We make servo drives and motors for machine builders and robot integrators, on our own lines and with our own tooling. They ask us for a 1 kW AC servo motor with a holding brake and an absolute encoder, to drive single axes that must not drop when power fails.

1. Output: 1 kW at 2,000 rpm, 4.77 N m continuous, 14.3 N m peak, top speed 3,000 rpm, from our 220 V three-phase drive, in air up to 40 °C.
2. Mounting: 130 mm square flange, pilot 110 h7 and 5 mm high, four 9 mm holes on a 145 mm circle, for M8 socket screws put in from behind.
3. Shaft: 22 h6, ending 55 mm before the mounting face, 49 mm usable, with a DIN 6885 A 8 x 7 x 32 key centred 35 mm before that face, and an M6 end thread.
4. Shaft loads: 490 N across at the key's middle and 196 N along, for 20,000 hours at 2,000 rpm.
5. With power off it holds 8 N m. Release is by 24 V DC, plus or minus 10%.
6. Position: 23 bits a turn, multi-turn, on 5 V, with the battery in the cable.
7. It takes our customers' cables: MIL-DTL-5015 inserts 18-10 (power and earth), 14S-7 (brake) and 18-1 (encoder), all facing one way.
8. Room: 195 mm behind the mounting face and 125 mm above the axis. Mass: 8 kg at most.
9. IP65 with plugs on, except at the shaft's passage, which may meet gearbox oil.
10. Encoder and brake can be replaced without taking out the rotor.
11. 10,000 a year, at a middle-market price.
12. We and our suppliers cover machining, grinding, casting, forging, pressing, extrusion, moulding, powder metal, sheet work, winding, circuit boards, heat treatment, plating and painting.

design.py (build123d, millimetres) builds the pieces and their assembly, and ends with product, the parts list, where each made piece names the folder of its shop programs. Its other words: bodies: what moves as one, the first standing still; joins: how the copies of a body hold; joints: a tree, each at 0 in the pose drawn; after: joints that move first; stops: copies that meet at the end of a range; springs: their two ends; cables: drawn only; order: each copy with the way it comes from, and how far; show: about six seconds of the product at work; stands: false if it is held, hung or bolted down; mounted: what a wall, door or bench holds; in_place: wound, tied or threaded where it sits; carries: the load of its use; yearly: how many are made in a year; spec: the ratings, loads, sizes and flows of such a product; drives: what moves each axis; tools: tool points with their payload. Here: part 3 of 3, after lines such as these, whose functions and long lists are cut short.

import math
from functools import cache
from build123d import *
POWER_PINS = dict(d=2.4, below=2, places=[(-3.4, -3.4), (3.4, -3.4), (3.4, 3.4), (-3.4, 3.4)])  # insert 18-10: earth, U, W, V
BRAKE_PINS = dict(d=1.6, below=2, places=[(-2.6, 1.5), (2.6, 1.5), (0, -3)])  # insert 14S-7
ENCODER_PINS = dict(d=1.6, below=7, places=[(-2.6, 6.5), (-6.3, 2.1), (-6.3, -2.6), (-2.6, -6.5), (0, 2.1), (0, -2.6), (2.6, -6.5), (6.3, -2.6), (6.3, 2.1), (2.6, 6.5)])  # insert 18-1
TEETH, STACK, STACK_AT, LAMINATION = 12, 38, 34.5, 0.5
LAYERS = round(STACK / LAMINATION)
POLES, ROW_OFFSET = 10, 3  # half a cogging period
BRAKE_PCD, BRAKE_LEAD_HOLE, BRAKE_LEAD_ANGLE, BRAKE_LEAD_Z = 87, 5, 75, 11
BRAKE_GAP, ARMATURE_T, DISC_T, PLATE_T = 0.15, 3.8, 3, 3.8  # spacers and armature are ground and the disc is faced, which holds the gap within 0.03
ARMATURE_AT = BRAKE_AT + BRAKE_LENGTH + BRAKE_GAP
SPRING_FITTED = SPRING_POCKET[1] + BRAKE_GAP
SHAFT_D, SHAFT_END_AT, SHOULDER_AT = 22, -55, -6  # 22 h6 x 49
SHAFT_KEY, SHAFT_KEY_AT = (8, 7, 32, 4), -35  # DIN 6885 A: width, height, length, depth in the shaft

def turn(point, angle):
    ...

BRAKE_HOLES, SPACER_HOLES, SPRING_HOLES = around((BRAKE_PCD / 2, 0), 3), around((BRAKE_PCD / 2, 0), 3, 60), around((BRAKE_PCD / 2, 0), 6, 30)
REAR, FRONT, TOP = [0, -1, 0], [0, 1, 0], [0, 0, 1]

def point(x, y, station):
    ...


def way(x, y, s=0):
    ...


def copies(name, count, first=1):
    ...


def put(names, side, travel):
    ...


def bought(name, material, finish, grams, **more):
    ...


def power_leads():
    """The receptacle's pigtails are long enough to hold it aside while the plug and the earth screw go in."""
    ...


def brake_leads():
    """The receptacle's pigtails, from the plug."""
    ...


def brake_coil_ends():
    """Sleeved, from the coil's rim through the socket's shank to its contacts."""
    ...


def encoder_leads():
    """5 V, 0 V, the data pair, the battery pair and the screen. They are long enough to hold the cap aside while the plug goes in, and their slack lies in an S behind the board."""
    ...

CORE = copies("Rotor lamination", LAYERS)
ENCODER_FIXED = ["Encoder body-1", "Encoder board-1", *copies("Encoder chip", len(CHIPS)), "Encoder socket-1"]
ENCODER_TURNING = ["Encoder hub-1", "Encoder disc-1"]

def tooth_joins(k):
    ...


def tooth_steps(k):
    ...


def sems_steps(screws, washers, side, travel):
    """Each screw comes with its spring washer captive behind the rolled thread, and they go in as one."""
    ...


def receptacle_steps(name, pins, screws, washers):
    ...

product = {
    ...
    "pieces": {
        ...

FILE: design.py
        "Spring washer M4": bought("spring lock washer M4, DIN 7980, square section, 4.1 x 7 x 1.2, captive on its screw", "zinc steel", "nickel", 0.188),
        "Spring washer M3": bought("spring lock washer M3, DIN 7980, square section, 3.1 x 5.6 x 1, captive on its screw", "zinc steel", "nickel", 0.102),
    },
    "bodies": {
        "housing": ["Front flange-1"],
        # The friction disc also floats along the hub's splines while the brake is open
        "rotor": ["Shaft-1", "Shaft key-1", *CORE, *copies("Balance ring", 2), *copies("Magnet", 2 * POLES), *copies("Rotor wrap", 2), "Front bearing inner ring-1", "Rear bearing inner ring-1",
                  "Front circlip-1", "Rear circlip-1", "Hub circlip-1", "Hub key-1", "Brake hub-1", "Friction disc-1", *ENCODER_TURNING, "Encoder screw-1"],
        "armature": ["Armature-1"],
    },
    "joins": [
        *[join for k in range(TEETH) for join in tooth_joins(k)],
        *[[a, b, "glue"] for a, b in zip(CORE, CORE[1:])],  # bonding varnish
        *[[sheet, "Shaft-1", "press"] for sheet in CORE],  # on a knurl that is drawn plain
        *[[part, "Shaft-1", "press"] for part in ("Front bearing inner ring-1", "Rear bearing inner ring-1", "Shaft key-1", "Hub key-1", "Brake hub-1")],
        ["Balance ring-1", CORE[0], "glue"],
        ["Balance ring-2", CORE[-1], "glue"],
        *[[magnet, CORE[LAYERS // 4 + k // POLES * LAYERS // 2], "glue"] for k, magnet in enumerate(copies("Magnet", 2 * POLES))],  # to every sheet under it
        *[[f"Rotor wrap-{1 + k // POLES}", magnet, "glue"] for k, magnet in enumerate(copies("Magnet", 2 * POLES))],
        *[[f"{place} circlip-1", "Shaft-1", "snap"] for place in ("Front", "Rear", "Hub")],
        ["Shaft seal-1", "Front flange-1", "press"],  # its rubber case is sold 0.2 over the bore, and drawn to size
        ["Brake potting-1", "Brake body-1", "glue"],
        ["Brake potting-1", "Brake coil-1", "glue"],
        ["Coil former-1", "Brake coil-1", "glue"],
        ["Brake socket-1", "Brake body-1", "glue"],
        ["Stator pin-1", "Frame-1", "press"],
        ["Wave washer-1", "End shield-1", "press"],  # it springs out against the bore
        ["Phase socket-1", "Connection board-1", "solder"],
        *[[f"{name} plug-1", f"{name} socket-1", "press"] for name in ("Phase", "Brake", "Encoder")],  # friction latches that let go by hand
    ],
    "joints": [
        {"name": "shaft", "type": "hinge", "on": "housing", "moves": "rotor", "at": point(0, 0, 0), "axis": FRONT, "after": {"brake": BRAKE_GAP}},
        {"name": "brake", "type": "slide", "on": "housing", "moves": "armature", "at": point(0, 0, ARMATURE_AT), "axis": FRONT, "range": [0, BRAKE_GAP]},
    ],
    "stops": [
        {"joint": "brake", "at": 0, "between": ["Armature-1", "Friction disc-1"]},
        {"joint": "brake", "at": BRAKE_GAP, "between": ["Armature-1", "Brake body-1"]},
    ],
    "springs": [{"copy": f"Brake spring-{k + 1}", "from": ["housing", point(*p, ARMATURE_AT - SPRING_FITTED)], "to": ["armature", point(*p, ARMATURE_AT)]} for k, p in enumerate(SPRING_HOLES)],
    "drives": [
        # All coils drive all magnets. The torques hold to 2,000 rpm, and fall from there to this top speed of 3,000
        {"joint": "shaft", "by": ["Stator coil-1", "Magnet-1"], "rated": 4.77, "peak": 14.3, "speed": 18000, "brake": True},
    ],
    "tools": [{"on": "Shaft-1", "at": point(0, 0, SHAFT_KEY_AT), "payload_kg": 50}],
    # The drive stands in its cabinet, with the fuses, the overload trip and the stop circuit; it feeds three rails.
    # Phases: 220 V, 5.1 A, 16 A peak, from the inverter; power receptacle (23 A), three ETFE leads of 1.5 mm2, keyed plug and socket (20 A), connection board, coils in star.
    # Earth: the fourth power pin, a lead of 1.5 mm2, the lug on the end shield's roof. Bare joint faces, the pedestal's feet and the screws bond the rest.
    # Brake: 24 V DC, 0.56 A, from the drive's brake relay, with its surge suppressor; brake receptacle, two leads of 0.5 mm2, keyed plug and socket, coil. Without current the springs brake.
    # Encoder: 5 V, 0.15 A, and 3.6 V from the cable's battery; encoder receptacle, seven leads of 0.2 mm2, keyed plug; data to the drive's feedback input.
    "cables": [*power_leads(), *brake_leads(), *brake_coil_ends(), *encoder_leads()],
    "order": [
        *[tooth_steps(k) for k in range(TEETH)],
        # The teeth close into a ring in a fixture, which holds them until the warmed frame has shrunk on.
        {"group": "board", "steps": [put("Connection board-1", REAR, 10), put("Phase socket-1", REAR, 10)]},
        {"group": "stator", "steps": [*[put(f"@tooth {k + 1}", REAR, 70) for k in range(TEETH)], put("@board", REAR, 15)]},
        {"group": "wound frame", "steps": [put("Frame-1", REAR, 10), put("Stator pin-1", TOP, 12), put("@stator", REAR, 70)]},  # the first tooth's groove runs on the pin
        {"group": "rotor", "steps": [
            put("Shaft-1", REAR, 10),
            *[put(part, REAR, 120) for part in ["Balance ring-1", *CORE, "Balance ring-2"]],  # the sheets go on as one bonded pack
            *[put(magnet, way(*turn((1, 0), k // POLES * ROW_OFFSET + 360 * k / POLES)), 15) for k, magnet in enumerate(copies("Magnet", 2 * POLES))],
            *[{"put": [band], "in_place": "wound"} for band in copies("Rotor wrap", 2)],
            put(["Rear bearing inner ring-1", "Rear bearing outer ring-1"], REAR, 75),
            put("Rear circlip-1", REAR, 60),
            put("Hub key-1", TOP, 10),
            put("Brake hub-1", REAR, 45),  # the shaft stands on the anvil, so that no bearing takes the press
            put("Hub circlip-1", REAR, 25)]},
        {"group": "shield", "steps": [put("End shield-1", REAR, 10), put("Wave washer-1", FRONT, 30)]},
        {"group": "brake", "steps": [
            put("Brake body-1", REAR, 10), put("Coil former-1", REAR, 20), put("Brake coil-1", REAR, 20),
            put("Brake socket-1", way(*turn((1, 0), BRAKE_LEAD_ANGLE)), 15), {"put": ["Brake potting-1"], "in_place": "poured"},
            put(copies("Brake spring", 6), REAR, 20), put(copies("Brake spacer", 3), REAR, 10),
            put("Armature-1", REAR, 15), put("Friction disc-1", REAR, 15), put("Brake plate-1", REAR, 10), put(copies("Plate screw", 3), REAR, 25)]},  # on a mandrel, so that the springs clamp the disc centred
        {"group": "encoder", "steps": [put(ENCODER_FIXED + ENCODER_TURNING, REAR, 10), put("Flexure-1", FRONT, 10), put(copies("Flexure screw", 2), FRONT, 10)]},
        {"group": "cap", "steps": [
            put("Encoder cap-1", REAR, 10), put("Large gasket-2", TOP, 10),  # the receptacle's pigtails and plug go in through the neck
            *receptacle_steps("Encoder", ENCODER_PINS, copies("Receptacle screw", 4, 5), copies("Spring washer M3", 4, 9))]},
        put("Front flange-1", REAR, 10),
        put(["Front bearing inner ring-1", "Front bearing outer ring-1"], REAR, 20),
        put("Bearing keeper-1", REAR, 10),
        put(copies("Keeper screw", 4), REAR, 15),
        put("@rotor", REAR, 90),  # a sleeve backs the inner ring through the seal's seat
        put("Front circlip-1", FRONT, 70),
        put("Shaft seal-1", FRONT, 60),
        put("Flange O-ring-1", REAR, 135),
        put("@wound frame", REAR, 135),
        *sems_steps(copies("Flange screw", 4), copies("Spring washer M5", 4, 7), FRONT, 35),
        put("Shield O-ring-1", REAR, 80),
        put("@shield", REAR, 80),
        *sems_steps(copies("Shield screw", 2), copies("Spring washer M5", 2, 5), REAR, 45),
        put("@brake", REAR, 55),  # without current; the shaft is turned until the chamfered splines meet
        *sems_steps(copies("Brake screw", 3), copies("Spring washer M4", 3, 2), REAR, 40),
        put("Shield O-ring-2", REAR, 50),
        put("Brake housing-1", REAR, 50),
        *sems_steps(copies("Main screw", 4), copies("Spring washer M5", 4), REAR, 75),
        put("@encoder", REAR, 20),
        put("Encoder screw-1", REAR, 25),
        put(copies("Flexure screw", 2, 3), REAR, 35),
        put("Cap O-ring-1", REAR, 35),
        put("Encoder plug-1", way(0, -1), 8),  # with the cap held aside on the pigtails
        put("@cap", REAR, 35),
        *sems_steps(copies("Cap screw", 4), copies("Spring washer M3", 4, 13), REAR, 50),
        # The brake and power receptacles come with their pigtails soldered on, and are held aside while these are connected.
        put("Small gasket-1", TOP, 10),
        put("Brake plug-1", way(*turn((1, 0), BRAKE_LEAD_ANGLE)), 30),
        *receptacle_steps("Brake", BRAKE_PINS, copies("Receptacle screw", 4), copies("Spring washer M3", 4, 5)),
        put("Pedestal gasket-1", TOP, 30),
        put("Pedestal-1", TOP, 30),
        put("Large gasket-1", TOP, 10),
        put("Earth lug-1", TOP, 35),
        *sems_steps(["Earth screw-1"], ["Spring washer M4-1"], TOP, 40),
        put("Phase plug-1", TOP, 55),
        *receptacle_steps("Power", POWER_PINS, copies("Pedestal screw", 4), copies("Spring washer M3", 4)),
        put("Shaft key-1", TOP, 10),
    ],
    "show": [
        {"move": {"brake": BRAKE_GAP}, "seconds": 0.4},
        {"move": {"shaft": 720}, "seconds": 2.6},
        {"move": {"shaft": 540}, "seconds": 0.9},
        {"move": {"shaft": 0}, "seconds": 1.8},
        {"move": {"brake": 0}, "seconds": 0.4},
    ],
    "carries": [{"on": ["Shaft-1"], "newtons": 490}],
    "stands": False,
    "mounted": ["Front flange-1"],
    "spec": {
        "grams": 6200,
        "volts": 220,
        "watts": 1000,
        "ip": 65,  # with the plugs on, and apart from the shaft's passage
        "mates": [["Front flange-1", "PCD 145"], ["Shaft-1", "M6"]],
        "loads": [{"joint": "shaft", "newton_metres": 14.3}, {"on": "Shaft-1", "newtons": 196, "way": REAR, "at": point(0, 0, SHAFT_END_AT)}],
    },
}
